**Background**
Laboratories back their turbomolecular pumps and empty load locks, electron microscopes and mass spectrometers with small roughing pumps. Oil vapour from those pumps spoils samples and detectors. We need a portable, air-cooled dry scroll vacuum pump that a user can carry to the instrument, plug in and leave running.

**Goals**
- Pump at least 10 m³/h at the inlet and reach 0.01 mbar.
- Let no oil or grease touch the gas. Leak less than 1e-5 mbar l/s.
- Start with the inlet at atmospheric pressure and pump down from there without tripping.
- Clear at least 100 g of water vapour an hour.
- Let the user renew the wearing seals on a bench with hand tools, about every two years, without touching shaft or bearings.

**Constraints**
- Gases: air, inert gas, water vapour and mild solvents.
- Inlet facing up and exhaust to one side, both ISO 2861 KF25.
- Mains 220 to 240 V through an IEC 60320 C14 inlet. The instrument can start the pump and read its status.
- At most 480 mm long, 300 mm wide and 340 mm high over everything, and 30 kg.
- Lifted by hand; the lifting point bears three times the pump's weight. In a frame it is held by M8 bolts.
- Continuous duty in rooms at 5 to 40 °C.
- 3,000 a year, at a works cost of at most 1,600 euros each.
- The maker is a vacuum equipment works that machines and assembles. A production tool may have at most four side slides. On each pump, only one dimension may be set by measuring and selecting a piece.

# The design

### What the gas and the atmosphere ask for

1. **Displacement.** Dry clearances leak backwards, so I sweep well over 10 m³/h. The spiral's last full turn is π × (78 + 69.5) = 463 mm long. Two pockets with a mean gap of 4 mm and a height of 36 mm give 2 × 463 × 4 × 36 = 133 cm³ a turn. At 1,800 rpm that is 14.4 m³/h, so 70% is enough.

2. **Thrust.** With air behind the orbiting scroll and vacuum round it, the atmosphere pushes it forward. On a mean bellows diameter of 112 mm that is 9,850 mm² × 0.101 N/mm² = 1,000 N. At start the gas pushes it backward instead, so the shaft needs a stop both ways.

### Keeping grease out of the gas

3. **A bellows, not a shaft seal.** A lip seal on the shaft would wear and leak, and three small cranks to stop the scroll turning would put greased bearings in the gas. A metal bellows round the crank does both jobs: it bends sideways but hardly twists. The scroll's and shaft's bearings all lie on its air side, and static O-rings seal the fixed joints of the vacuum chamber.

4. **A 4 mm orbit.** The bellows is 316L, 128 mm outside and 96 inside, with 15 folds of five 0.18 mm plies. I estimate 125 MPa either way against an endurance limit of 185, still to be proved. Stress grows with offset, so a 6 mm orbit would reach 188 MPa and pass that limit.

5. **A one-sided scroll.** Walls of 18 mm on both faces of the plate would cancel the thrust. They would also double the tip length to seal, and the drive would have to reach the plate through the gas. I accept the 1,000 N and let the crank and main bearings carry it.

### Two spirals that must never touch

6. **Gaps.** Pitch is 17 mm, so the wall is 17/2 − 4 − 0.15 = 4.35 mm and the flanks pass at 0.15 mm cold. Heat and load may take 0.09 of this, by estimate. Tips stand 0.3 mm off the opposite floor. PTFE strips on sponge bridge that gap: 1.5 mm of room squeezes 2 mm sponge by 25%.

7. **One selected piece.** A ground shim, nominally 5 mm, between main bearing and shaft shoulder sets the tip gap. The flank gap comes from tolerances alone: h5 journals, a crank pin true to 0.02 mm, and two dowels for the fixed scroll.

8. **Scroll material.** Both are forged 6061-T6, hard anodised. Die-casting alloy, with its silicon and copper, takes only a poor hard anodised layer.

### Starting at full atmosphere

9. **A second valve.** At high inlet pressure the spiral over-compresses. I estimate a gas load of 2.4 Nm, while a 400 W motor gives 400/188.5 = 2.1 Nm. A blow-off valve about halfway through the spiral's turns brings the load to about 1.6 Nm. It uses the same pad, spring and cap as the exhaust valve.

10. **Gas ballast.** A quarter turn of a knob admits air through a sprung check ball into a late pocket, so vapour leaves before it condenses.

### Fitting the drive into 480 mm

11. **Motor between the bearings.** From the bulkhead forward the pump takes 281 mm. A separate 400 W motor of about 210 mm and a 50 mm coupling would make 541 mm. A frameless motor on the pump's own 42CrMo4 shaft keeps the whole at 437 mm.

12. **Bearings.** A double-row 3006 takes thrust both ways, between a lip in the housing and a lock ring. A 6204 at the rear lets the shaft slide as it warms. Two 7204 carry the scroll.

13. **Balance.** The front counterweight has 13.6 kg·mm opposite the pin. It sits behind the scroll's centre of mass, so 2.3 kg·mm at the rear, on the pin's side, cancels the couple.

14. **Electronics, by cost.** A mains inverter of our own would need its own filter, insulation and approval. I buy a 48 V, 500 W supply and make only a low-voltage board. At an assumed motor efficiency of 85% it carries 400/0.85/48 = 9.8 A at full load; the supply gives 500/48 = 10.4 A. That is only 6% to spare on a guess, before the board's losses and the fan's 4 W. The efficiency must be measured, and a larger supply chosen if the full sum passes 500 W. Two signal sockets serve the instrument.

15. **Cooling.** A 120 mm fan in the cowl blows over the fixed scroll's fins, then along the housing and through the base. The supply has its own fan. Thermal cut-outs sit on scroll and winding.

### Making it at 3,000 a year

- **Housing, cover, base, handle:** die-cast A380, machined only where seats, joint faces and holes need it. Every cored shape of the housing draws along one of six square directions: two die halves and four slides.
- **Scrolls:** forged blanks; spirals milled through a 12.65 mm channel.
- **Bellows flanges, ports, caps, lock ring, sleeve, shim:** turned. Inlet, exhaust and ballast share one M24 × 1.5 seat.
- **Counterweights:** sintered, two levels at most.
- **Cowl, grille, knob:** injection moulded, with draft.
- **Flat plates:** laser cut.
- **Bought:** motor, bearings, supply, fan, switches, sockets, O-rings, screws.

### Putting it together

1. Weld the bellows to its flanges with the pin holes in line; leak test.
2. Clamp the crank bearings on the pin, fit the orbiting scroll and its retainer, then the front counterweight. It is wider than the rear flange's bore, so it goes on before the bellows.
3. Screw the bellows to the scroll and add the shim.
4. Fit stator, main bearing, lock ring and dowels in the housing. Slide the crank unit in, gauge the scroll from the joint face, and change the shim if needed. Screw down the bellows from the motor side.
5. Add sleeve, rotor, rear weight, nut, spring and rear cover.
6. Lay in the tip seals; fit the fixed scroll with its valves.
7. Fit the base with electronics, then cowl, exhaust flange, knob, inlet, handle, bottom plate and feet.

### Check against the brief

- **10 m³/h and 0.01 mbar:** to be tested; 14.4 m³/h swept.
- **No grease in the gas:** met; all greased bearings lie on the air side.
- **Leak:** to be tested. The bare casting is a vacuum wall, so housings must be impregnated.
- **Start at atmosphere:** to be tested; about 1.6 Nm of gas load against 2.1 Nm, with seal and bearing friction still to be added.
- **Water vapour:** to be tested; estimate nearly 200 g/h.
- **Seal change:** access met. Knob, exhaust flange and cowl come off, fan and thermal switch are unplugged, four M8 screws come out, and two lever slots free the fixed scroll. The two-year interval is to be tested.
- **Gases:** to be tested with solvents; the gas meets stainless steel, aluminium, PTFE and FKM.
- **KF25 ports, C14 inlet, M8 bolts:** met; the lug slots are 9 mm wide.
- **Remote start and status:** to be tested.
- **Size:** met, 437 × 265 × 304 mm over handle and exhaust, within 480 × 300 × 340.
- **Mass:** met, 26 kg of the 30 allowed.
- **Lifting:** to be tested. Three times 26 kg is 765 N, which hangs on two M6 screws.
- **5 to 40 °C, continuous:** to be tested; the supply is rated to 50 °C.
- **Four slides, one selected piece:** met.
- **Cost:** not costed; parts and labour must be priced against the 1,600 euros before release. The bought supply, shared port seat, repeated valve and die castings serve it.

Weak spots: heat and load leave 0.15 − 0.09 = 0.06 mm of flank gap for tolerances, and the walls touch if every one falls the wrong way. This is unsolved: the spirals have no profile tolerance yet. It must be set and the whole chain summed, and the walls milled thinner until the gap cannot close. Bellows life needs a long test. Bearings can be renewed only at the works.

design.py (build123d, millimetres) builds the pieces and their assembly, and ends with product, the parts list, where each made piece names the folder of its shop programs. Its other words: bodies: what moves as one, the first standing still; joins: how the copies of a body hold; joints: a tree, each at 0 in the pose drawn; after: joints that move first; holds_by: the pair that keeps a setting, or hand, or load; stops: copies that meet at the end of a range; couples: gears, screws, belts and cables; followers: pushed along until they touch; springs: their two ends; order: each copy with the way it comes from, and how far; show: about six seconds of the product at work; along: threaded on before the wire is fixed; yearly: how many are made in a year; spec: the ratings, loads, sizes and flows of such a product; harnesses: wires and cables with their ends, holds and runs, cut to length; tolerances: datums, sizes and fits that matter, by piece. Part 1 of 3:

FILE: design.py
"""Bellows-sealed dry scroll vacuum pump: 133 cm3 a turn, 14.4 m3/h swept at 1,800 rpm, KF25 ports."""
from functools import cache
from math import cos, radians, sin, sqrt, tan

from build123d import *


def polar(r, angles):
    return [(r * cos(radians(a)), r * sin(radians(a))) for a in angles]


PITCHES = {3: 0.5, 4: 0.7, 5: 0.8, 6: 1, 8: 1.25, 24: 1.5, 58: 1.5}
DRAFT, STOCK = 1.5, 0.6  # die castings
SLIP, SPIGOT_SLIP, COVER_SLIP, JOURNAL_SLIP = 0.04, 0.1, 0.02, 0.01  # play, which comes off the shaft
PRESS = 0.05  # the bearings' outer rings are shrunk in and stay tight when hot; the aluminium gives, so they lose only 0.02 of their extra play
PIN_PRESS, PIN_SLIP, SHRINK_FIT = 0.03, 0.03, 0.08  # pins and stator
FORGE_DRAFT, FORGE_STOCK = 3, 1.5
BASE_Z, BASE_H, PEDESTAL_H = 2, 70, 80
AXIS = BASE_Z + BASE_H + PEDESTAL_H

# Housing: x from the back of the pump, y and z from the shaft
REAR, FLANGE_T, STEP_X, FLARE_X, RIM_X, FACE = 12, 6, 152, 218, 283, 307
MOTOR_R, BODY_R, RIM_R, CHEEK_R, CHEEK_ANGLE = 64, 70.5, 115, 112.5, 36
SIDE_FINS, FIN_T = (14, 27, 40, 53), 3.6
SIDE_FIN = [(REAR + 2, 30), (REAR + 2, 72), (60, 72), (84, 82), (266, 82), (266, 30)]
TOP_FINS, FIN_RISE = ((40, 99), (55, 80)), 17  # y, top
REAR_FLANGE = [(42, 83), (44, 58), (73, 56), (73, -56), (44, -58), (42, -78)]
PEDESTAL_X, PEDESTAL_L, PEDESTAL_W = 60, 225, 126
OUTLET_W, OUTLET_H = 70, 9  # air that has passed under the motor leaves the pedestal here
INLET, INLET_Z, INLET_BOSS_D = (245, -50), 101, 35
HANDLE_SEATS = ((48, 84), (260, 106))  # x, z
COVER_T, COVER_WALL = 5.5, 3.5
COVER_SCREWS = [(y, z) for y in (-66, 66) for z in (-46.5, 46.5)]
BASE_SCREWS = [(x, y) for x in (84, 204) for y in (-54.5, 54.5)]
LEAD_HOLE, LEAD_HOLE_D = (144, -33.5), 12
SPIGOT_D, SPIGOT_L, SPIGOT_LEAD, CHAMBER_R = 122, 4, 0.5, 98
BULKHEAD, BULKHEAD_T, HUB_END, HUB_R = 160, 5, 222, 33
BOLT_R, DOWEL_D = 107.5, 8
SCROLL_SCREWS, DOWELS = polar(BOLT_R, (50, 130, 230, 310)), polar(BOLT_R, (90, 270))
RIM_POCKETS = [(106.4, 7, -44.5, 89), (106.4, 7, 135.5, 89)]  # r, width, start, arc
AIR_SLOTS = [(108, 8, start, 29) for start in (55.5, 95.5, 235.5, 275.5)]  # cooling air passes the rim here, outside the fixed scroll

# O-rings: bore, cord; the groove's inside diameter, width and depth. Stretched on so that they stay, and squeezed 24%
MAIN_RING, BELLOWS_RING, PORT_RING = (194, 2.5, 198, 3.3, 1.9), (105, 2.5, 106.5, 3.3, 1.9), (26.5, 1.8, 26.8, 2.4, 1.35)

# Scrolls: the spiral is half circles about two centres, half a pitch apart
ORBIT, PITCH, WALL_H, OUTER_R, HALF_TURNS = 4, 17, 36, 78, 8.5
FLANK_GAP, TIP_GAP = 0.15, 0.3  # cold and anodised; heat and full load take up to 0.09 and 0.16, and the tip seals bridge the rest
WALL, ANODISE_UM = PITCH / 2 - ORBIT - FLANK_GAP, 25
CHANNEL, MOUTH_ARC = PITCH - WALL, 75
SEAL_W, SEAL_H, BACKING_H, TIP_GROOVE_W, TIP_GROOVE_DEPTH = 2.2, 2, 2, 2.4, 3.2
SEAL_SHORT, FIXED_GROOVE_MORE = 15, 195  # degrees: a seal ends 20 mm before its groove, to grow when hot; the fixed one goes on round the outer pocket
PINCH_W, PINCH_R, PINCH_STEP = 2.12, 1.5, 50  # pinch points keep the seals in
PLATE_R, PLATE_T, LAND_R, LAND_T, BOSS_R, BOSS_L = 92, 9, 79, 12, 33, 42
GAS_FLAT, GAS_FLAT_ANGLE = 78, 145
FIXED_R, EAR_R, EAR_T, FIXED_T, FIN_TOP, VALVE_TOP = 104, 7.5, 12, 44, 62, 60
SCROLL_FINS, LEVER_SLOT_R, LEVER_SLOT_W, LEVER_SLOT_H = (20, 60, 116, 134, 240, 263, 286, 334, 357), 103, 12, 2.5
VALVES = VALVE, BLOW_OFF = (6, 0), (2 * PITCH - OUTER_R, 0)  # the blow-off valve keeps the gas load under 1.6 Nm, or 300 W, from 1 bar down
VALVE_SEAT, VALVE_PORT_D, POCKET_PORT_D, VALVE_ROOM_D, VALVE_LIFT, PAD_T, CAP_D, CAP_T = 41, 10, 4, 19, 3, 3, 48, 4
CAP_SCREWS = polar(19, (90, 210, 330))
EXHAUST_WAY_D, BALLAST_WAY_D, BALLAST_PORT, AIR_D = 12, 6, (0, 34.5), 2
THERMAL_POST, VALVE_SPRING = (57, -70), (12.5, 0.6, 5, 21, VALVE_TOP - VALVE_SEAT - PAD_T)  # outside, wire, coils, free, fitted
ORBITING_X = FACE - TIP_GAP

# Ports: ISO 2861 KF25 flanges on an M24 x 1.5 thread
KF_D, KF_RIM, KF_TAPER, KF_RECESS_D, KF_RECESS, KF_NECK_D = 40, 3, 15, 26.2, 2.5, 27
PORT_M, PORT_L, PORT_DEPTH, PORT_BORE, PORT_AF, NECK_L, RELIEF_D, RELIEF_L = 24, 11, 16, 19, 32, 18, 22, 3
INLET_L, EXHAUST_L, PORT_Z, PORT_SEAT, CUT_BACK_W = 29, 44, 50, 104, 16

# Gas ballast: a face valve under the knob, over a check ball
BALLAST_H, AIR_R, CHECK_DEPTH, BALL_D, SHOULDER_L, KNOB_TURN, KNOB_GLAND = 6, 6, 12, 4, 12, 90, (5.5, 1.15)
KNOB_D, KNOB_H, KNOB_SKIRT, KNOB_WALL, KNOB_FLOOR, FLUTES = 32, 22, 13, 2.5, 4, 12
BALL_SEAT_D, STOP_PIN_D, STOP_PIN_L, STOP_HOLE_L = 3, 3, 10, 8
KNOB_SPRING, CHECK_SPRING = (8, 1, 3, 12, SHOULDER_L - KNOB_FLOOR), (3.4, 0.2, 12, 7.5, 6.35)  # the ball lifts at 60 mbar
DETENT_R, DETENT_ANGLE, DETENT_DEPTH, PLUNGER_D, PLUNGER_L, PLUNGER_BALL_R = 7, 55, 0.5, 4, 5, 1.5
PLUNGER = polar(DETENT_R, [DETENT_ANGLE])[0]

# Drive
CRANK_BEARING, MAIN_BEARING, REAR_BEARING = (20, 47, 14), (30, 55, 19), (20, 47, 14)  # 7204, 3006, 6204
MAIN_JOURNAL_D, REAR_JOURNAL_D = MAIN_BEARING[0] - JOURNAL_SLIP, REAR_BEARING[0] - JOURNAL_SLIP
NIP = 0.3  # main and crank bearings stand out of their seats, so that lock ring and retainer clamp even the narrowest
CRANK_SEAT_L = 2 * CRANK_BEARING[2] - NIP
LOCK_RING_M, LOCK_RING_BORE, LOCK_RING_L, LOCK_RING_SLOT = 58, 49, 10, (6, 2.5)
REAR_BEARING_X, MAIN_BEARING_X, CRANK_BEARING_X = 10, 199, ORBITING_X - BOSS_L - NIP
MAIN_SEAT_X = MAIN_BEARING_X + NIP
SHIM_T, WASHER_T, RING_D, RETAINER_T, PRELOAD_L, BACK_WASHER_T = 5, 5, 27, 4, 4, 2
SHAFT_START, PIN_START, PIN_END = REAR_BEARING_X - 1, CRANK_BEARING_X - RETAINER_T - 1, CRANK_BEARING_X + 27.5
THREAD_X, WEIGHT_SEAT_X = REAR_BEARING_X + REAR_BEARING[2] + PRELOAD_L + BACK_WASHER_T, MAIN_BEARING_X + MAIN_BEARING[2] + SHIM_T
ROTOR_SEAT_D, WEIGHT_SEAT_D, SLEEVE_D, COLLAR_D, THREAD_END, HOLD_AF, HOLD_L = 24, 35, 38, 40, 54, 10, 12
MOTOR_X, MOTOR_L, STATOR_D, STATOR_BORE, WINDING_L = 70, 40, 120, 88, 8
STATOR_SCREW, STATOR_BOSS_Z = (MOTOR_X + MOTOR_L / 2, 0), -70  # locks the stator when heat eases its shrink fit
FRONT_WEIGHT_X, FRONT_WEIGHT, REAR_WEIGHT = 223.5, (42.5, 24, 34), (34, 19, 15)  # radius, hub radius, thickness
COLLAR_X, SKIRT_R, SKIRT_L = FRONT_WEIGHT_X + FRONT_WEIGHT[2], 36, 28  # the front weight's skirt reaches over the scroll's boss
FRONT_KEY, ROTOR_KEY, KEY_PROUD = (10, 8, 25), (8, 7, 50), 3  # DIN 6885
FRONT_KEY_X, ROTOR_KEY_X = FRONT_WEIGHT_X + FRONT_WEIGHT[2] / 2, 83
RETAINER_SCREWS = polar(28.5, (45, 135, 225, 315))

# Bellows
# Deep folds work at 125 MPa either way, where 316L bears 185 without end; five plies keep it from squirming under 1 bar
BELLOWS_OD, BELLOWS_ID, BELLOWS_PLY, BELLOWS_PLIES, BELLOWS_FOLDS = 128, 96, 0.18, 5, 15
LIP_T, LIP_H = BELLOWS_PLY * BELLOWS_PLIES, 2
LIP_D = BELLOWS_OD - 3 * LIP_T  # each end crest runs out in a cuff, which lies round a lip of its own thickness and is welded to it
REAR_COLLAR_BORE, REAR_COLLAR_D, REAR_COLLAR_T, FRONT_COLLAR_D, FRONT_COLLAR_T = 69, BELLOWS_OD, 6, 2 * LAND_R, 4
BELLOWS_X, BELLOWS_END = BULKHEAD + REAR_COLLAR_T + LIP_H, ORBITING_X - LAND_T - FRONT_COLLAR_T - LIP_H
REAR_COLLAR_SCREWS, FRONT_COLLAR_SCREWS = polar(39.5, range(30, 360, 60)), polar(73, range(30, 360, 60))
# A pilot centres each flange and a pin sets its angle; the welding jig holds both pin holes in line
REAR_PILOT_D, FRONT_PILOT_D, FRONT_PILOT_L = REAR_COLLAR_BORE - SPIGOT_SLIP, BELLOWS_ID - SPIGOT_SLIP, 2
REAR_PIN, FRONT_PIN, CLOCK_PIN_D, CLOCK_PIN_L = (46, 0), (73, 0), 6, 10

# Cowl, fan and grille: z from the cowl's rim
COWL_X, COWL_WALL, COWL_R, SHOULDER, NOSE, COWL_CHEEK_R = FACE + 1, 2.5, 119, (115.5, 88), (99.5, 117), 114.5
CHEEK_EDGE = 95
MOAT_R, MOAT_Z, MOUTH_R, MOUTH_Z = 96, 108, 69.3, 126
TOP_RIBS, SIDE_RIBS, RIB_L, BAND_W = (9, 18, 27), (6.5, 12.5, 18.5, 24.5), 84, 24
BAR_GROUPS, BARS, BAR_PITCH, BAR_T = 6, 5, 7, 2.2
CHIN_W, CHIN_Y, CHIN_L, CHIN_SLOPE = 140, -129, 17, 41
EXHAUST_HOLE_D, KNOB_HOLE_D = 39, 24
COWL_SCREWS = [(70, 57), (-70, -57)]
LIMITER_D, LIMITER_T = 6, 0.8  # brass sleeves carry the screws' clamp
FAN_Z, FAN_W, FAN_T, BAFFLE_R, BAFFLE_T, EAR_H = 69.5, 120, 25, 108, 1, 2
GRILLE_Z, GUARD_RS, WINDOW_W, WINDOW_H = FAN_Z + FAN_T + BAFFLE_T, (45, 56), 70, 7
FAN_SCREWS = [(x, y) for x in (-52.5, 52.5) for y in (-52.5, 52.5)]  # 120 mm fan
GRILLE_R, GRILLE_H, GRILLE_HUB_R, VANES, VANE_H, VANE_T = 69, 32, 20, 20, 16, 1.9

# Handle: x, z
HANDLE_W, HANDLE_WALL, HANDLE_FOOT, GRIP_R = 24, 3, 6, 4
GRIP_POCKETS, GRIP_POCKET_L = [86 + 25.5 * k for k in range(7)], 23
HANDLE_BACK = [(32, 84), (68, 152), (218, 151), (268, 130), (269, 106)]
HANDLE_GRIP = [(251, 106), (250, 119), (214, 135), (165, 130), (78, 140), (76, 84)]
HANDLE_RADII = (18, 20, 8, 10, 30, 150, 25)

# Base and connector plate: z from the underside
BASE_X, BASE_L, BASE_W, BASE_WALL = 47, 260, 190, 3.5
RAIL_X, RAIL_L, RAIL_W, RAIL_H, RAIL_Y, LUG_SLOT_W, LUG_SLOT_L = 20, 325, 32, 19, 78, 9, 18  # slots take M8
FLANK_Y, FLANK_R = 96, 10
VENT_X, VENT_ZS, VENT_L, VENT_W = 277, (26.5, 40.5, 54.5), 41, 6
SUPPLY_VENT_XS = (85, 135, 185)  # on the far side
PANEL, PANEL_Y, PANEL_L, PANEL_H, PANEL_R, PANEL_T = (156, 35), -94, 196, 56, 26, 1.5
PANEL_SCREWS = [(x, z) for x in (-68, 0, 68) for z in (-21.5, 21.5)]
MAINS, SWITCH, LAMP, SOCKETS = (-68, 3), (-18, 4), (-18, -17.5), [(26, 4), (66, 4)]
MAINS_CUT, SWITCH_CUT, LAMP_D, SOCKET_D = (27.5, 20), (22, 28), 5, 16  # IEC 60320 C14, screws 40 apart
MAINS_SCREWS = [(MAINS[0] + x, MAINS[1]) for x in (-20, 20)]
FEET, BOTTOM_T = [(x, way * y) for x, y in ((54, 50), (292, 78)) for way in (-1, 1)], 1.5
FOOT_D, FOOT_H, FOOT_WEB = 20, 8, 2  # the feet sink 0.6 under the pump; bolts in the lugs draw the rails flat onto the bench
BOTTOM_Z = FOOT_H - BASE_Z
SKIRT_NOTCHES = [((BASE_X, 0), (20, 2 * RAIL_Y - RAIL_W - 1)), ((170, BASE_W / 2), (220, 20))]  # the power supply breathes through them
DUCT_W, DUCT_Z = 128, 24
EARTHS, PANEL_STUD, BOTTOM_STUD, LOCK_T = [(66, -54), (244, -58)], (46, -12), (236, -40), 0.8
BOARD, BOARD_Z, BOARD_L, BOARD_W, BOARD_T = (142, -16), 56, 90, 100, 1.6
BOARD_HOLES = [(x, y) for x in (5, BOARD_L - 5) for y in (5, BOARD_W - 5)]
SUPPLY, SUPPLY_SIZE, SUPPLY_FAN, TERMINAL_Y, TERMINAL_H = (98, 24.5), (76, 127, 38), (70, 10), 57, 14
SUPPLY_HOLES = [(x, y) for x in (-32.4, 32.4) for y in (-57.8, 57.8)]  # 3 x 5 inch power supply
CEILING_SCREWS = [(at[0] + x, at[1] + y) for at, places in ((BOARD, BOARD_HOLES), (SUPPLY, SUPPLY_HOLES)) for x, y in places]
CLIPS, CLIP_H = [(218, -34, 0), (252, 70, 90), (172, -56, 90)], 4.5  # x, y, angle
HEAT_PAD, HEAT_PAD_SIZE, HEAT_GAP = (190, 14), (58, 24, 2), 1.7  # squeezed 15%


# Features that several pieces share; each works on the part being built
def spin(outline, mode=Mode.ADD, plane=Plane.XZ, axis=Axis.Z, arc=360):
    """Revolves (r, z) about z."""
    with BuildSketch(plane) as section:
        Polygon(*outline, align=None)
    revolve(section.sketch, axis, arc, mode=mode)


def spin_x(outline, mode=Mode.ADD, start=0, arc=360):
    """Revolves (x, r) about x."""
    spin(outline, mode, Plane.XY.rotated((start, 0, 0)), Axis.X, arc)


def posts(plane, places, d, height, taper=0, mode=Mode.ADD):
    """Round bosses that rise from the plane."""
    with Locations(*[plane * Pos(*at) for at in places]):
        low = (Align.CENTER, Align.CENTER, Align.MIN)
        if taper:
            Cone(d / 2, d / 2 - height * tan(radians(taper)), height, align=low, mode=mode)
        else:
            Cylinder(d / 2, height, align=low, mode=mode)


def holes(plane, places, d, depth):
    """Holes sunk into the face that the plane lies on."""
    posts(plane.offset(-depth), places, d, depth, mode=Mode.SUBTRACT)


def cored(plane, places, d, depth):
    posts(plane.offset(-depth), places, d, depth, -1.1, Mode.SUBTRACT)


def tapped(plane, places, m, depth):
    holes(plane, places, m, depth)
    holes(plane, places, m - PITCHES[m], depth + 2 * PITCHES[m])


def drafted(sketch, height, taper, mode=Mode.ADD):
    """Extrudes a sketch with walls that lean in."""
    for face in sketch.faces():
        with BuildPart() as prism:
            extrude(face, height)
            if taper:
                draft(prism.faces().filter_by(Plane(face), reverse=True), Plane(face), taper)
        add(prism.part, mode=mode)


def pad(plane, at, size, radius, height, taper=0, mode=Mode.ADD):
    """A block with round corners that rises from the plane."""
    with BuildSketch(plane) as outline, Locations(at):
        RectangleRounded(*size, radius)
    drafted(outline.sketch, height, taper, mode)


def ring_groove(plane, ring):
    inside, width, depth = ring[2:]
    with BuildSketch(plane) as groove:
        Circle(inside / 2 + width)
        Circle(inside / 2, mode=Mode.SUBTRACT)
    extrude(groove.sketch, -depth, mode=Mode.SUBTRACT)


def port_seat(plane):
    ring_groove(plane, PORT_RING)
    holes(plane, [(0, 0)], PORT_M, PORT_L + 2.5)
    holes(plane, [(0, 0)], PORT_M - PITCHES[PORT_M], PORT_DEPTH)


def top(z):
    return Plane.XY.offset(z)


def under(z):
    """A face that looks down; its y runs the other way."""
    return Plane((0, 0, z), (1, 0, 0), (0, 0, -1))


def fin(outline):
    """A fin that thins toward its rounded crest at +y."""
    crest = max(y for _, y in outline)
    root = FIN_T / 2 + crest * tan(radians(DRAFT))
    with BuildPart() as part:
        with BuildSketch():
            Polygon(*outline, align=None)
        extrude(amount=root, both=True)
        with BuildSketch(Plane.YZ):
            Polygon((0, -root), (crest + 1, -FIN_T / 2), (crest + 1, FIN_T / 2), (0, root), align=None)
        extrude(amount=FACE, mode=Mode.INTERSECT)
        fillet([e for e in part.edges() if abs((e % 0).X) > 0.5 and e.center().Y > outline[0][1] + 1], 1.2)
    return part.part


def rear_outline(plane):
    with BuildSketch(plane) as outline:
        Polygon(*REAR_FLANGE[::-1], *[(-y, z) for y, z in REAR_FLANGE], align=None)
        fillet(outline.vertices(), 4)
    return outline.sketch


def motor_room():
    seat, stator, shoulder = MAIN_BEARING[1] / 2, STATOR_D / 2, MOTOR_X + MOTOR_L - STOCK
    wall, ring, lip = BULKHEAD - BULKHEAD_T - STOCK, MAIN_BEARING_X - LOCK_RING_L, MAIN_BEARING_X + MAIN_BEARING[2] - STOCK
    with BuildPart() as room:  # as cast
        spin_x([(0, 0), (0, stator + 0.9), (MOTOR_X - 20, stator + 0.15), (MOTOR_X - 18, stator - 0.25), (shoulder, stator - 1.1), (wall - 1, stator - 1.9),
                (wall, stator - 3), (wall, seat + 4), (wall + 2, seat + 2.7), (ring - 2, seat + 2), (ring, seat - 0.2),
                (lip, seat - 0.9), (lip, seat - 3.8), (HUB_END, seat - 4), (HUB_END, 0)])
    return room.part


def vacuum_chamber():
    floor, front, pilot = BULKHEAD + STOCK, FACE + STOCK, REAR_PILOT_D / 2
    with BuildPart() as room:  # as cast; the hub's nose leads the bellows flange onto its pilot
        spin_x([(front, 0), (HUB_END, 0), (HUB_END, HUB_R - 3.5), (HUB_END - 3.5, HUB_R), (floor + 10, pilot - 0.3), (floor + 7, pilot + 0.4), (floor, pilot + STOCK),
                (floor, 58), (floor - 2.6, 60), (floor - 2.6, BODY_R - 5.5), (floor - 1.6, BODY_R - 4.5), (FLARE_X + 1, BODY_R - 3.3), (RIM_X - 20, CHAMBER_R),
                (front, CHAMBER_R + 0.5)])
        x, z = HANDLE_SEATS[1]
        pad(Plane.YZ.offset(x - 13), (0, z - 6), (13, 22), 3, 19.5, DRAFT, Mode.SUBTRACT)  # keeps the handle's screw hole blind
    return room.part


def rim_slots(slots, depth):
    for r, width, start, arc in slots:
        with BuildSketch(Plane.YZ.offset(FACE + STOCK - depth)) as slot:
            SlotArc(Edge.make_circle(r, start_angle=start, end_angle=start + arc), width - 2 * depth * tan(radians(1.2)))
        drafted(slot.sketch, depth, -1.2)


def housing_casting():
    back, front = REAR - STOCK, FACE + STOCK
    with BuildPart() as part:
        # hollow pedestal
        middle = (PEDESTAL_X + PEDESTAL_L / 2, 0)
        pad(under(-SIDE_FINS[-1]), middle, (PEDESTAL_L, PEDESTAL_W), 24, PEDESTAL_H - SIDE_FINS[-1] - 0.3, DRAFT)
        pad(top(-PEDESTAL_H), middle, (PEDESTAL_L - 8, PEDESTAL_W - 8), 20, PEDESTAL_H, 2, Mode.SUBTRACT)
        pad(top(-PEDESTAL_H), (PEDESTAL_X + 2, 0), (16, OUTLET_W), 2, OUTLET_H, 5, Mode.SUBTRACT)
        posts(under(-SIDE_FINS[-1]), BASE_SCREWS, 13, PEDESTAL_H - SIDE_FINS[-1] + STOCK, 2)
        # rear flange
        with BuildPart():
            extrude(rear_outline(Plane.YZ.offset(back)), 2 * FLANGE_T)
            spin_x([(0, 0), (0, 100), (REAR + FLANGE_T - 0.6, 100), (REAR + FLANGE_T + 2, 0)], Mode.INTERSECT)
        # barrel and flare, with a shallow cheek on each side of the rim
        spin_x([(back, 0), (back, MOTOR_R), (STEP_X, MOTOR_R), (STEP_X + 4, BODY_R), (FLARE_X, BODY_R), (RIM_X, RIM_R), (front, RIM_R), (front, 0)])
        for side in (0, 180):
            spin_x([(FLARE_X, CHEEK_R), (FLARE_X, 120), (front, 120), (front, CHEEK_R)], Mode.SUBTRACT, side - CHEEK_ANGLE, 2 * CHEEK_ANGLE)
        # fins
        with Locations(*[Location((0, 0, way * z), (side, 0, 0)) for z in SIDE_FINS for way in (-1, 1) for side in (0, 180)]):
            add(fin(SIDE_FIN))
        for y, z in TOP_FINS:
            with Locations((0, y, 0), (0, -y, 0)):
                add(fin([(REAR + 2, 52), (REAR + 2, z - FIN_RISE), (64, z - FIN_RISE), (90, z), (INLET[0], z), (INLET[0] + 20, 52)]), rotation=(90, 0, 0))
        with Locations((0, TOP_FINS[0][0], 0), (0, -TOP_FINS[0][0], 0)):
            add(fin([(REAR + 2, 52), (REAR + 2, 76), (PEDESTAL_X + 2, 76), (PEDESTAL_X + 2, 52)]), rotation=(-90, 0, 0))
        # bosses for the stator screw, the inlet and the handle
        posts(under(STATOR_BOSS_Z + 8), [STATOR_SCREW], 12.5, 8, DRAFT)
        posts(top(SIDE_FINS[-1]), [INLET], INLET_BOSS_D + 2, INLET_Z - SIDE_FINS[-1] + STOCK, 1.2)
        for x, z in HANDLE_SEATS:
            posts(top(z - 22), [(x, 0)], 13, 22 + STOCK, DRAFT)
        add([motor_room(), vacuum_chamber()], mode=Mode.SUBTRACT)
        with BuildPart(mode=Mode.SUBTRACT):
            rim_slots(RIM_POCKETS, 35)
            spin_x([(FLARE_X + 5, 0), (FLARE_X + 5, BODY_R), (RIM_X + 5, RIM_R), (front, RIM_R), (front, 0)], Mode.INTERSECT)
            rim_slots(AIR_SLOTS, 43.5)
        # cored holes
        with Locations((*INLET, INLET_Z)):
            add(turned([(0, -50), (PORT_BORE / 2, -50), (10.7, 1), (0, 1)]), mode=Mode.SUBTRACT)
        cored(Plane.YZ.offset(front), SCROLL_SCREWS + DOWELS, 5.2, 29.5)
        cored(under(STATOR_BOSS_Z), [STATOR_SCREW], 3.8, 8)
        cored(under(-PEDESTAL_H - STOCK), BASE_SCREWS, 3.8, 22)
        for (x, z), depth in zip(HANDLE_SEATS, (19, 14)):
            cored(top(z + STOCK), [(x, 0)], 3.8, depth)
        posts(top(-PEDESTAL_H), [LEAD_HOLE], LEAD_HOLE_D + 2, 45, 2, Mode.SUBTRACT)
    return part.part


def make_housing():
    front, back = Plane.YZ.offset(FACE), Plane((REAR, 0, 0), (0, 1, 0), (-1, 0, 0))
    with BuildPart() as part:
        add(housing_casting())
        split(bisect_by=front, keep=Keep.BOTTOM)
        split(bisect_by=back, keep=Keep.BOTTOM)
        for d, x in ((SPIGOT_D, REAR + SPIGOT_L + 1), (STATOR_D, MOTOR_X + MOTOR_L), (STATOR_BORE + 2, BULKHEAD - BULKHEAD_T),
                     (LOCK_RING_M, MAIN_SEAT_X), (MAIN_BEARING[1] - PRESS, MAIN_BEARING_X + MAIN_BEARING[2])):
            holes(back, [(0, 0)], d, x - REAR)
        holes(Plane.YZ.offset(MAIN_SEAT_X), [(0, 0)], LOCK_RING_M + 0.5, RELIEF_L)
        holes(under(STATOR_BOSS_Z), [STATOR_SCREW], 6, 12)
        holes(back, COVER_SCREWS, 5, FLANGE_T + 1)
        spin_x([(BULKHEAD, REAR_PILOT_D / 2), (BULKHEAD, 63), (BULKHEAD + 12, 63), (BULKHEAD + 12, REAR_PILOT_D / 2)], Mode.SUBTRACT)
        holes(Plane.YZ.offset(BULKHEAD), REAR_COLLAR_SCREWS, 5.5, BULKHEAD_T)
        holes(Plane.YZ.offset(BULKHEAD), [REAR_PIN], CLOCK_PIN_D + PIN_SLIP, BULKHEAD_T + 1)
        tapped(front, SCROLL_SCREWS, 8, 16)
        holes(front, DOWELS, DOWEL_D - PIN_PRESS, 14)
        inlet = Plane((*INLET, INLET_Z))
        posts(inlet, [(0, 0)], INLET_BOSS_D + 2, 1, mode=Mode.SUBTRACT)
        port_seat(inlet)
        for x, z in HANDLE_SEATS:
            posts(top(z), [(x, 0)], 16, 1, mode=Mode.SUBTRACT)
            tapped(top(z), [(x, 0)], 6, 10)
        posts(under(-PEDESTAL_H), BASE_SCREWS, 16, 1, mode=Mode.SUBTRACT)
        tapped(under(-PEDESTAL_H), BASE_SCREWS, 6, 14)
    return part.part


def cover_casting():
    seat, step, hub_end = REAR_BEARING[1] / 2, REAR_BEARING_X + STOCK, REAR_BEARING_X + REAR_BEARING[2]
    spigot, inner = SPIGOT_D / 2 + STOCK, SPIGOT_D / 2 - COVER_WALL
    with BuildPart() as part:
        drafted(rear_outline(top(REAR - COVER_T)), COVER_T + STOCK, -2)
        fillet(part.edges().group_by(Axis.Z)[0], 2)
        # dome, spigot and bearing hub
        spin([(0, 0), (spigot - 2, 0), (spigot, 2), (spigot + 0.3, REAR), (spigot - 0.2, REAR + SPIGOT_L), (0, REAR + SPIGOT_L)])
        spin([(0, COVER_WALL), (inner - 2, COVER_WALL), (inner, COVER_WALL + 2), (inner + 0.5, REAR + SPIGOT_L), (0, REAR + SPIGOT_L)], Mode.SUBTRACT)
        spin([(seat - 6, COVER_WALL), (seat + 6, COVER_WALL), (seat + 4.5, COVER_WALL + 1.5), (seat + 3.7, hub_end), (seat - 0.2, hub_end), (seat - 0.9, step),
              (seat - 4, step), (seat - 4.5, COVER_WALL + 1.5)])
    return part.part


def make_rear_cover():
    spigot, tip = (SPIGOT_D - COVER_SLIP) / 2, REAR + SPIGOT_L
    with BuildPart() as part:
        add(cover_casting())
        spin([(spigot, REAR), (100, REAR), (100, tip), (spigot - SPIGOT_LEAD, tip), (spigot, tip - SPIGOT_LEAD)], Mode.SUBTRACT)
        posts(top(REAR_BEARING_X), [(0, 0)], REAR_BEARING[1] - PRESS, 30, mode=Mode.SUBTRACT)
        holes(top(REAR), COVER_SCREWS, 5.5, COVER_T)
    return part.part


def handle_side():
    with BuildSketch() as side:
        Polygon(*(HANDLE_BACK + HANDLE_GRIP)[::-1], align=None)
        for corner, r in zip(HANDLE_BACK[1:-1] + HANDLE_GRIP[1:-1], HANDLE_RADII):
            fillet(side.vertices().sort_by_distance((*corner, 0))[0], r)
    return side.sketch


def handle_hollow(wall):
    """The rear leg is cored from below"""
    x, z = HANDLE_BACK[1]
    with BuildPart() as hollow:
        pad(top(HANDLE_SEATS[0][1]), (64.75, 0), (22.5 - 2 * wall, HANDLE_W - 2 * wall), 2.5, 70, 1.2)
        for normal, skin in (((-68, 0, 36), 0.5), ((-1, 0, 1.7), 3.5)):
            split(bisect_by=Plane((x, 0, z), z_dir=normal).offset(-wall - skin), keep=Keep.BOTTOM)
    return hollow.part


def make_handle():
    with BuildPart() as part:
        extrude(Plane.XZ * handle_side(), HANDLE_W, both=True)
        pad(top(HANDLE_SEATS[0][1]), (150, 0), (300, HANDLE_W), 3, 75, 1, Mode.INTERSECT)
        rims = Wire.combine([e for e in part.edges() if abs(e.center().Y) > 5 and e.bounding_box().size.Z > 0.1]).sort_by(SortBy.LENGTH)
        fillet(rims[:2].edges(), GRIP_R)
        fillet([part.edges().sort_by_distance(e @ 0.5)[0] for e in rims[2:].edges()], 2)
        add(handle_hollow(HANDLE_WALL), mode=Mode.SUBTRACT)
        with BuildSketch(Plane.XZ.offset(-HANDLE_W / 2)) as pockets:  # the grip is cored from the far side, and is closed where the fingers bear
            add(handle_side())
            offset(amount=-GRIP_R - 0.3)
            with Locations(*[(x, HANDLE_GRIP[2][1]) for x in GRIP_POCKETS]):
                Rectangle(GRIP_POCKET_L, 40, mode=Mode.INTERSECT)
            offset(amount=-1.5)
            offset(amount=1.5)
        drafted(pockets.sketch, HANDLE_W - GRIP_R, 2, Mode.SUBTRACT)
        for (x, z), way in zip(HANDLE_SEATS, (-1, 1)):  # screw pockets, open to the ends
            pad(top(z + HANDLE_FOOT), (x + way * 9.5, 0), (30, 12), 4, 65, -1, Mode.SUBTRACT)
            posts(top(z), [(x, 0)], 6.6, HANDLE_FOOT, -3, Mode.SUBTRACT)
    return part.part


def base_body(inset):
    """The box of the base, so much inside its skin."""
    with BuildPart() as part:
        with BuildSketch() as plan, Locations((BASE_X + BASE_L / 2, 0)):
            Rectangle(BASE_L - 2 * inset, BASE_W - 2 * inset)
        drafted(plan.sketch, BASE_H - inset, 1.2 if inset else 1)
        fillet(part.edges().filter_by(Axis.Y).group_by(Axis.Z)[-1], 12 - inset)
        fillet([e for e in part.edges() if abs(e.center().Y) > 1 and e.center().Z > 1], 5 - inset)
    return part.part


def saddle(inset):
    """Clears the flare of the housing."""
    with BuildPart() as part:
        spin_x([(FLARE_X, 0), (FLARE_X, BODY_R + 2 + 1.2 * inset), (RIM_X - 1, RIM_R + 1.5 + inset), (FACE + 20, RIM_R + 2 + inset), (FACE + 20, 0)])
    return part.part.moved(Pos(0, 0, AXIS - BASE_Z))


def rails(inset):
    """Two rails that end in slotted lugs."""
    middle = RAIL_X + RAIL_L / 2
    with BuildSketch() as plan:
        with Locations((middle, RAIL_Y), (middle, -RAIL_Y)):
            Rectangle(RAIL_L - 2 * inset, RAIL_W - 2 * inset)
            with GridLocations(RAIL_L, 0, 2, 1):
                SlotOverall(2 * (LUG_SLOT_L + inset), LUG_SLOT_W + 2 * inset, mode=Mode.SUBTRACT)
        if inset:
            with Locations((BASE_X + BASE_L / 2, 0)):
                Rectangle(BASE_L + 2 * (inset - BASE_WALL), BASE_W, mode=Mode.SUBTRACT)
        fillet([v for v in plan.vertices() if abs(v.X - middle) > RAIL_L / 2 - 5], 5 - inset)
    return plan.sketch


PANEL_PLANE = Plane((PANEL[0], PANEL_Y, PANEL[1]), (1, 0, 0), (0, -1, 0))


@cache
def base_room():
    """The inside of the base, less the frame of the connector plate, a heat sink for the board, and bosses"""
    with BuildPart() as part:
        add(base_body(BASE_WALL))
        add(saddle(BASE_WALL), mode=Mode.SUBTRACT)
        pad(under(BASE_H), (PANEL[0], -PANEL_Y), (PANEL_L, 12), 3, BASE_H - BOTTOM_Z - BOTTOM_T, 1.2, Mode.SUBTRACT)
        pad(under(BASE_H), (HEAT_PAD[0], -HEAT_PAD[1]), [s + 4 for s in HEAT_PAD_SIZE[:2]], 6, BASE_H - BOARD_Z - HEAT_GAP, 5, Mode.SUBTRACT)
        posts(top(BOTTOM_Z + BOTTOM_T), FEET, 8, BASE_H, -0.6, Mode.SUBTRACT)
        for x, y in FEET[2:]:
            pad(top(BOTTOM_Z + BOTTOM_T), (x + 7, y), (14, 3), 1, BASE_H, -0.6, Mode.SUBTRACT)
        posts(top(BOARD_Z), EARTHS + CEILING_SCREWS, 8, BASE_H - BOARD_Z, -3, Mode.SUBTRACT)
    return part.part


def air_window():
    """Opens the saddle to the housing's lower air slots and to the pedestal"""
    half = [(RIM_X - 48, 38), (RIM_X - 24, 58), (RIM_X - 3, 58)]
    with BuildSketch(top(DUCT_Z)) as window:
        Polygon(*[(x, -y) for x, y in half], *half[::-1], align=None)
        fillet(window.vertices(), 5)
    return window.sketch


def base_casting():
    middle, ceiling, sink = BASE_X + BASE_L / 2, BASE_H - BASE_WALL, BOARD_Z + HEAT_GAP
    with BuildPart() as part:
        drafted(rails(0), RAIL_H, 1.2)
        drafted(rails(BASE_WALL), RAIL_H - BASE_WALL, 2, Mode.SUBTRACT)
        add(base_body(0))
        for way in (-1, 1):  # raised flanks with round corners
            pad(Plane((middle, way * (FLANK_Y - 3.5), BASE_H / 2 - 1), (1, 0, 0), (0, way, 0)), (0, 0), (BASE_L - 8, BASE_H - 5), FLANK_R, 3.5, 6)
        add(saddle(0), mode=Mode.SUBTRACT)
        add(base_room(), mode=Mode.SUBTRACT)
        with BuildPart(mode=Mode.SUBTRACT):  # air duct from the cowl
            pad(Plane.YZ.offset(FACE - 6), (0, DUCT_Z + 20), (DUCT_W, 40), 8, 8, -3)
            add(saddle(BASE_WALL), mode=Mode.SUBTRACT)
        pad(under(BASE_H), (HEAT_PAD[0], -HEAT_PAD[1]), [s - 3 for s in HEAT_PAD_SIZE[:2]], 3, ceiling - sink, 5, Mode.SUBTRACT)
        holes(top(BASE_H), [LEAD_HOLE], LEAD_HOLE_D, BASE_WALL)
        drafted(air_window(), BASE_H, -3, Mode.SUBTRACT)
        for at, size in SKIRT_NOTCHES:
            pad(Plane.XY, at, size, 2, BOTTOM_Z, 4, Mode.SUBTRACT)
        # recess and window for the connector plate, and vents in groups of three
        pad(PANEL_PLANE, (0, 0), (PANEL_L + 1, PANEL_H + 1), PANEL_R + 0.5, 3, mode=Mode.SUBTRACT)
        with BuildSketch(Plane(PANEL_PLANE.origin, (1, 0, 0), (0, 1, 0))) as window:
            RectangleRounded(PANEL_L - 6, PANEL_H - 10, 20)
            with Locations(*PANEL_SCREWS):
                Circle(5, mode=Mode.SUBTRACT)
        drafted(window.sketch, 8, 3, Mode.SUBTRACT)
        for way, xs in ((-1, [VENT_X]), (1, [VENT_X, *SUPPLY_VENT_XS])):
            with BuildSketch(Plane((0, way * FLANK_Y, 0), (1, 0, 0), (0, -way, 0))) as vents, Locations(*[(x, way * z) for x in xs for z in VENT_ZS]):
                SlotOverall(VENT_L, VENT_W)
            drafted(vents.sketch, 7, 5, Mode.SUBTRACT)
    return part.part


def make_base():
    with BuildPart() as part:
        add(base_casting())
        holes(top(BASE_H), BASE_SCREWS, 6.6, BASE_WALL)
        holes(PANEL_PLANE, PANEL_SCREWS, 4, 8)
        tapped(under(BOTTOM_Z + BOTTOM_T), FEET, 4, 9)
        tapped(under(BOARD_Z), [(x, -y) for x, y in CEILING_SCREWS], 3, 8)
        tapped(under(BOARD_Z), [(x, -y) for x, y in EARTHS], 4, 9)
    return part.part


def make_bottom_plate():
    with BuildPart() as part:
        pad(Plane.XY, (BASE_X + BASE_L / 2, 0), (BASE_L - 2 * BASE_WALL - 1, BASE_W - 2 * BASE_WALL - 1), 3, BOTTOM_T)
        with BuildSketch():
            with Locations(*FEET):
                SlotOverall(11, 4.5)
            with Locations(SUPPLY), GridLocations(0, 7.5, 1, 9):  # the power supply's fan draws room air here
                SlotOverall(SUPPLY_FAN[0] - 4, 4.5)
        extrude(amount=BOTTOM_T, mode=Mode.SUBTRACT)
        holes(top(BOTTOM_T), [BOTTOM_STUD], 4, BOTTOM_T)
    return part.part


def make_connector_plate():
    with BuildPart() as part:
        pad(Plane.XY, (0, 0), (PANEL_L, PANEL_H), PANEL_R, PANEL_T)
        pad(Plane.XY, MAINS, MAINS_CUT, 2, PANEL_T, mode=Mode.SUBTRACT)
        pad(Plane.XY, SWITCH, SWITCH_CUT, 0.5, PANEL_T, mode=Mode.SUBTRACT)
        for places, d in ((PANEL_SCREWS, 4.5), (MAINS_SCREWS, 3.4), ([LAMP], LAMP_D + 0.1), (SOCKETS, SOCKET_D + 0.2)):
            holes(top(PANEL_T), places, d, PANEL_T)
    return part.part


def spiral_line(more=0):
    """The middle of the orbiting wall, from the inside outward; more: degrees added to its outer end."""
    with BuildLine() as line:
        for k in range(int(HALF_TURNS), -3, -1):
            start, end = max(0, 180 * (k + 1 - HALF_TURNS)), min(180, 180 * (k + 1) + more)
            if end > start:
                CenterArc((k % 2 * PITCH / 2, 0), OUTER_R - k * PITCH / 2, k % 2 * 180 - start, start - end)
    return line.wire()


def spiral(width, more=0):
    return Face(spiral_line(more).offset_2d(width / 2))


def tip_groove(more=0, inset=0):
    """The groove of a tip seal with its pinch points, so much inside its flanks."""
    line, aside = spiral_line(more), PINCH_W / 2 + PINCH_R
    shares = [s / line.length for s in range(10, int(line.length) - 25, PINCH_STEP)]
    with BuildSketch() as groove:
        add(spiral(TIP_GROOVE_W - 2 * inset, more))
        with Locations(*[line @ u + (line % u).cross(Vector(0, 0, way)) * aside for u in shares for way in (-1, 1)]):
            Circle(PINCH_R + inset, mode=Mode.SUBTRACT)
    return groove.face()


OPPOSITE = Location((PITCH / 2, 0, 0), (0, 0, 180))  # from the orbiting wall to the fixed one
EXHAUST_SEAT = Plane((-PORT_SEAT, 0, PORT_Z), (0, 1, 0), (-1, 0, 0))
BALLAST_SEAT = Plane((0, PORT_SEAT, PORT_Z), (0, 0, 1), (0, 1, 0))


def channel():
    with BuildSketch() as room:
        add(spiral(CHANNEL, MOUTH_ARC))
        Circle(2 * PITCH)
        add(spiral(WALL).moved(OPPOSITE), mode=Mode.SUBTRACT)
    return room.face()


def fixed_scroll_forging():
    parting, flange = top(-FORGE_STOCK), EAR_T + 2 * FORGE_STOCK
    with BuildPart() as part:
        posts(parting, [(0, 0)], 2 * FIXED_R, FIXED_T + FORGE_STOCK, FORGE_DRAFT)
        with BuildSketch(parting) as ears:
            for x, y in [*SCROLL_SCREWS, *DOWELS, (LEVER_SLOT_R - 1, 0)]:
                SlotCenterPoint((0.95 * x, 0.95 * y), (x, y), 2 * EAR_R)
        drafted(ears.sketch, flange, FORGE_DRAFT)
        with BuildSketch(top(FIXED_T)) as valves:
            SlotCenterPoint(((VALVE[0] + BLOW_OFF[0]) / 2, 0), VALVE, CAP_D + 3)
        drafted(valves.sketch, VALVE_TOP - FIXED_T + FORGE_STOCK, FORGE_DRAFT)
        posts(top(FIXED_T), [*COWL_SCREWS, THERMAL_POST], 17, FIN_TOP - FIXED_T + FORGE_STOCK, FORGE_DRAFT)
        for angle in SCROLL_FINS:
            pad(top(FIXED_T).rotated((0, 0, angle)), (72, 0), (52, 6.4), 3, FIN_TOP - FIXED_T, FORGE_DRAFT)
        for angle in (90, 180):  # ribs and bosses that carry the ballast and exhaust drillings
            pad(top(FIXED_T).rotated((0, 0, angle)), (50, 0), (80, 21), 3, VALVE_TOP - FIXED_T - 0.5, FORGE_DRAFT)
            pad(parting.rotated((0, 0, angle)), (92, 0), (34, 47), 6, PORT_Z + 18 + FORGE_STOCK, FORGE_DRAFT)
    return part.part


def make_fixed_scroll():
    with BuildPart() as part:
        add(fixed_scroll_forging())
        split(bisect_by=Plane.XY)
        extrude(channel(), WALL_H, (0, 0, 1), mode=Mode.SUBTRACT)
        extrude(tip_groove(FIXED_GROOVE_MORE).moved(OPPOSITE), TIP_GROOVE_DEPTH, (0, 0, 1), mode=Mode.SUBTRACT)
        posts(top(EAR_T), SCROLL_SCREWS, 16, FIXED_T, mode=Mode.SUBTRACT)
        holes(top(EAR_T), SCROLL_SCREWS, 8.5, EAR_T)
        holes(under(0), DOWELS, DOWEL_D + PIN_SLIP, 10)
        ring_groove(under(0), MAIN_RING)
        with BuildSketch(), PolarLocations(LEVER_SLOT_R + LEVER_SLOT_W, 2):  # two levers lift it off evenly
            SlotOverall(2 * LEVER_SLOT_W, LEVER_SLOT_W)
        extrude(amount=LEVER_SLOT_H, mode=Mode.SUBTRACT)
        with BuildSketch(BALLAST_SEAT), GridLocations(0, 2 * CUT_BACK_W, 1, 2):  # the ballast boss is cut back from the air slots
            Rectangle(3 * PORT_Z, CUT_BACK_W)
        extrude(amount=6, mode=Mode.SUBTRACT)
        posts(top(FIN_TOP), [*COWL_SCREWS, THERMAL_POST], 18, 2, mode=Mode.SUBTRACT)
        tapped(top(FIN_TOP), [*COWL_SCREWS, THERMAL_POST], 4, 10)
        # exhaust and blow-off valve, both on the exhaust drilling; ports in the channel are narrower than the wall that passes over them
        for at, port in zip(VALVES, (VALVE_PORT_D, POCKET_PORT_D)):
            valve = Plane((*at, VALVE_TOP))
            posts(valve, [(0, 0)], 54, 2, mode=Mode.SUBTRACT)
            for d, floor in ((VALVE_ROOM_D, VALVE_SEAT), (VALVE_PORT_D, VALVE_SEAT - 1.5), (port, WALL_H)):
                holes(valve, [(0, 0)], d, VALVE_TOP - floor)
            ring_groove(valve, PORT_RING)
            tapped(valve, CAP_SCREWS, 4, 8)
        # side ports and their drillings
        for seat, d, depth in ((EXHAUST_SEAT, EXHAUST_WAY_D, PORT_SEAT + 2), (BALLAST_SEAT, BALLAST_WAY_D, PORT_SEAT - BALLAST_PORT[1] + 2)):
            posts(seat, [(0, 0)], 40, 5, mode=Mode.SUBTRACT)
            port_seat(seat)
            holes(seat, [(0, 0)], d, depth)
        holes(top(PORT_Z), [BALLAST_PORT], POCKET_PORT_D, PORT_Z - WALL_H)
    return part.part


def make_orbiting_scroll():
    floor, seat, pilot, step = CRANK_SEAT_L - BOSS_L, (CRANK_BEARING[1] - PRESS) / 2, FRONT_PILOT_D / 2, -LAND_T - FRONT_PILOT_L
    with BuildPart() as part:
        spin([(0, 0), (PLATE_R, 0), (PLATE_R, -PLATE_T), (LAND_R + 3, -PLATE_T), (LAND_R, -LAND_T), (pilot, -LAND_T), (pilot, step), (BOSS_R + 2, step), (BOSS_R, step - 2),
              (BOSS_R, -BOSS_L), (seat + 0.5, -BOSS_L), (seat, 1 - BOSS_L), (seat, floor), (20, floor), (20, floor + WASHER_T + 1), (0, floor + WASHER_T + 1)])
        split(bisect_by=Plane.YZ.rotated((0, 0, GAS_FLAT_ANGLE)).offset(GAS_FLAT), keep=Keep.BOTTOM)  # gas passes this flat into the channel
        extrude(spiral(WALL), WALL_H, (0, 0, 1))
        extrude(tip_groove().moved(Pos(0, 0, WALL_H)), TIP_GROOVE_DEPTH, (0, 0, -1), mode=Mode.SUBTRACT)
        ring_groove(under(-LAND_T), BELLOWS_RING)
        tapped(under(-LAND_T), FRONT_COLLAR_SCREWS, 4, 7.2)
        holes(under(-LAND_T), [FRONT_PIN], CLOCK_PIN_D + PIN_SLIP, 7.5)
        tapped(under(-BOSS_L), RETAINER_SCREWS, 4, 11)
    return part.part


def strip(width, height, more=0):
    with BuildPart() as part:
        extrude(spiral(width, more - SEAL_SHORT), height, (0, 0, 1))
    return part.part


def make_tip_seal():
    return strip(SEAL_W, SEAL_H)  # floats on a sponge strip that fills the groove and is squeezed 25%


def make_fixed_tip_seal():
    return strip(SEAL_W, SEAL_H, FIXED_GROOVE_MORE)


def make_crankshaft():
    rear, main, seat, front, rotor_end = REAR_JOURNAL_D / 2, MAIN_JOURNAL_D / 2, ROTOR_SEAT_D / 2, (WEIGHT_SEAT_D - SLIP) / 2, MOTOR_X + MOTOR_L + 1
    with BuildPart() as part:  # the load turns with it, so both journals are push fits
        spin([(0, SHAFT_START), (rear - 0.5, SHAFT_START), (rear, SHAFT_START + 1), (rear, THREAD_X), (seat - 0.5, THREAD_X), (seat, THREAD_X + 0.5), (seat, THREAD_END + 3),
              (seat - SLIP / 2, THREAD_END + 3), (seat - SLIP / 2, rotor_end), (main - 0.15, rotor_end + 7), (main - 0.15, MAIN_BEARING_X), (main, MAIN_BEARING_X + 0.5),
              (main, WEIGHT_SEAT_X), (front, WEIGHT_SEAT_X), (front, COLLAR_X), (COLLAR_D / 2, COLLAR_X), (COLLAR_D / 2, PIN_START), (0, PIN_START)])
        posts(top(PIN_START), [(0, ORBIT)], RING_D, CRANK_BEARING_X - PIN_START)
        posts(top(PIN_START), [(0, ORBIT)], CRANK_BEARING[0], PIN_END - PIN_START)
        chamfer(part.edges().sort_by(Axis.Z)[-1], 0.5)
        tapped(top(PIN_END), [(0, ORBIT)], 6, 13)
        with BuildSketch(top(SHAFT_START)):  # a key holds it here while the shaft nut is tightened
            RegularPolygon(HOLD_AF / 2, 6, major_radius=False)
        extrude(amount=HOLD_L, mode=Mode.SUBTRACT)
        holes(under(SHAFT_START), [(0, 0)], HOLD_AF + 0.2, HOLD_L + 4)
        for (w, h, length), d, z in ((FRONT_KEY, WEIGHT_SEAT_D, FRONT_KEY_X), (ROTOR_KEY, ROTOR_SEAT_D, ROTOR_KEY_X)):
            add(key(w, h, length).moved(key_seat(h, d, z)), mode=Mode.SUBTRACT)
    return part.part


def key_seat(h, d, z):
    return Plane((0, h - KEY_PROUD - d / 2, z), (0, 0, 1), (0, -1, 0)).location


def keyed_bore(d, width, length):
    with BuildSketch() as bore:
        Circle(d / 2)
        Rectangle(width, d / 2 + KEY_PROUD + 0.3, align=(Align.CENTER, Align.MAX))
        fillet(bore.vertices().group_by(Axis.Y)[0], 0.25)
    extrude(bore.sketch, length, mode=Mode.SUBTRACT)


def weight(r, hub, thick, bore, key_w, side):
    with BuildPart() as part:
        with BuildSketch() as outline:
            Circle(r)
            split(bisect_by=Plane.XZ, keep=side)
            Circle(hub)
            fillet(outline.vertices(), 2)
        extrude(amount=thick)
        keyed_bore(bore, key_w, thick)
    return part.part


def front_weight_pressing():
    with BuildPart() as part:
        add(weight(*FRONT_WEIGHT[:2], FRONT_WEIGHT[2] + SKIRT_L, WEIGHT_SEAT_D, FRONT_KEY[0], Keep.TOP))
        posts(top(FRONT_WEIGHT[2]), [(0, 0)], 2 * SKIRT_R, SKIRT_L, mode=Mode.SUBTRACT)
    return part.part


def make_front_weight():
    with BuildPart() as part:
        add(front_weight_pressing())  # 13.6 kg mm, opposite the crank
        rim = Plane.XZ.offset(FRONT_WEIGHT[0])
        holes(rim, [(0, FRONT_WEIGHT[2] / 2)], 6.6, 12)
        holes(rim, [(0, FRONT_WEIGHT[2] / 2)], 6, FRONT_WEIGHT[0])
    return part.part


def make_rear_weight():
    return weight(*REAR_WEIGHT, ROTOR_SEAT_D, ROTOR_KEY[0], Keep.BOTTOM)  # 2.3 kg mm on the crank's side cancels the couple


def tube(bore, d, length, places=(), hole=0):
    with BuildPart() as part:
        posts(Plane.XY, [(0, 0)], d, length)
        holes(top(length), [(0, 0)], bore, length)
        if places:
            holes(top(length), places, hole, length)
    return part.part


def turned(outline):
    with BuildPart() as part:
        spin(outline)
    return part.part


def coil(outside, wire, coils, free, fitted):
    return tube(outside - 2 * wire, outside, fitted)


def make_sleeve():
    return tube(MAIN_BEARING[0], SLEEVE_D, MAIN_BEARING_X - MOTOR_X - MOTOR_L)


def make_shim():
    """Sets the tip gap: the finished crank unit is pushed home, gauged from the joint face, and drawn out by hand to change it"""
    return tube(MAIN_BEARING[0] + 0.1, SLEEVE_D, SHIM_T)


def make_lock_ring():
    with BuildPart() as part:  # clamps the main bearing against the hub's lip
        add(tube(LOCK_RING_BORE, LOCK_RING_M, LOCK_RING_L))
        with BuildSketch():
            Rectangle(LOCK_RING_M + 2, LOCK_RING_SLOT[0])
        extrude(amount=LOCK_RING_SLOT[1], mode=Mode.SUBTRACT)
    return part.part


def make_end_washer():
    return turned([(3.3, 0), (RING_D / 2, 0), (RING_D / 2, WASHER_T), (6.75, WASHER_T), (3.3, WASHER_T - 3.45)])


def make_retainer():
    with BuildPart() as part:
        add(tube(COLLAR_D + 1, 2 * BOSS_R + 4, RETAINER_T))
        with Locations(*[(*at, RETAINER_T) for at in RETAINER_SCREWS]):
            CounterSinkHole(2.25, 4.5, counter_sink_angle=90)
    return part.part


def make_bellows():
    return tube(BELLOWS_ID, BELLOWS_OD, BELLOWS_END - BELLOWS_X)  # the room that its folds take, without the cuffs that lie round the flanges' lips

def bellows_flange(bore, d, thick, screws, hole, pin_at):
    """Its seal face lies on z = 0."""
    with BuildPart() as part:
        add(tube(bore, d, thick, screws, hole))
        add(tube(LIP_D - LIP_T, LIP_D + LIP_T, thick + LIP_H))
        holes(top(thick), [pin_at], CLOCK_PIN_D - PIN_PRESS, thick)
    return part.part


def make_bellows_rear_flange():
    with BuildPart() as part:
        add(bellows_flange(REAR_COLLAR_BORE, REAR_COLLAR_D, REAR_COLLAR_T, REAR_COLLAR_SCREWS, 5, REAR_PIN))
        ring_groove(under(0), BELLOWS_RING)
    return part.part


def make_bellows_front_flange():
    return bellows_flange(BELLOWS_ID, FRONT_COLLAR_D, FRONT_COLLAR_T, FRONT_COLLAR_SCREWS, 4.5, FRONT_PIN)


PORT_SHANK = [(PORT_M / 2 - 1, -PORT_L), (PORT_M / 2, 1 - PORT_L), (PORT_M / 2, -RELIEF_L), (RELIEF_D / 2, -RELIEF_L), (RELIEF_D / 2, 0)]


def hexagon(af, height):
    """A hexagon that bears on its whole underside, with its upper corners chamfered."""
    with BuildPart() as part:
        with BuildSketch():
            RegularPolygon(af / 2, 6, major_radius=False)
        extrude(amount=height)
        spin([(0, 0), (0.6 * af, 0), (0.6 * af, height - 0.06 * af), (0.48 * af, height), (0, height)], Mode.INTERSECT)
    return part.part


def kf_port(length):
    back = length - KF_RIM - (KF_D - KF_NECK_D) / 2 * tan(radians(KF_TAPER))
    with BuildPart() as part:
        spin([(0, -PORT_L), *PORT_SHANK, (KF_NECK_D / 2, 0), (KF_NECK_D / 2, back), (KF_D / 2, length - KF_RIM), (KF_D / 2, length), (0, length)])
        add(hexagon(PORT_AF, length - NECK_L))
        holes(top(length), [(0, 0)], KF_RECESS_D, KF_RECESS)
        holes(top(length), [(0, 0)], PORT_BORE, length + PORT_L)
    return part.part


def make_inlet_flange():
    return kf_port(INLET_L)


def make_exhaust_flange():
    return kf_port(EXHAUST_L)


def make_valve_cap():
    guide = VALVE_SEAT + PAD_T + VALVE_LIFT - VALVE_TOP
    with BuildPart() as part:
        spin([(0, guide), (5, guide), (5, 0), (CAP_D / 2, 0), (CAP_D / 2, CAP_T), (0, CAP_T)])
        holes(under(guide), [(0, 0)], 5.5, 11)
        holes(top(CAP_T), CAP_SCREWS, 4.5, CAP_T)
    return part.part


def make_valve_pad():
    return turned([(0, 0), (7, 0), (7, PAD_T), (2.6, PAD_T), (2.5, PAD_T + 10), (0, PAD_T + 10)])


def make_ballast_body():
    with BuildPart() as part:
        spin([(0, -PORT_L), *PORT_SHANK, (0, 0)])
        add(hexagon(PORT_AF, BALLAST_H))
        tapped(top(BALLAST_H), [(0, 0)], 4, 8)
        holes(top(BALLAST_H), [(-AIR_R, 0)], STOP_PIN_D - PIN_PRESS, STOP_HOLE_L)
        holes(top(BALLAST_H), [PLUNGER], PLUNGER_D - PIN_PRESS, PLUNGER_L + 1)
        holes(top(BALLAST_H), [(AIR_R, 0)], *KNOB_GLAND)
        holes(top(BALLAST_H), [(AIR_R, 0)], AIR_D, BALLAST_H + PORT_L)
        holes(under(-PORT_L), [(AIR_R, 0)], BALL_SEAT_D, CHECK_DEPTH + 1.5)
        holes(under(-PORT_L), [(AIR_R, 0)], 5, CHECK_DEPTH)
        holes(under(-PORT_L), [(AIR_R, 0)], 6, 5)
    return part.part
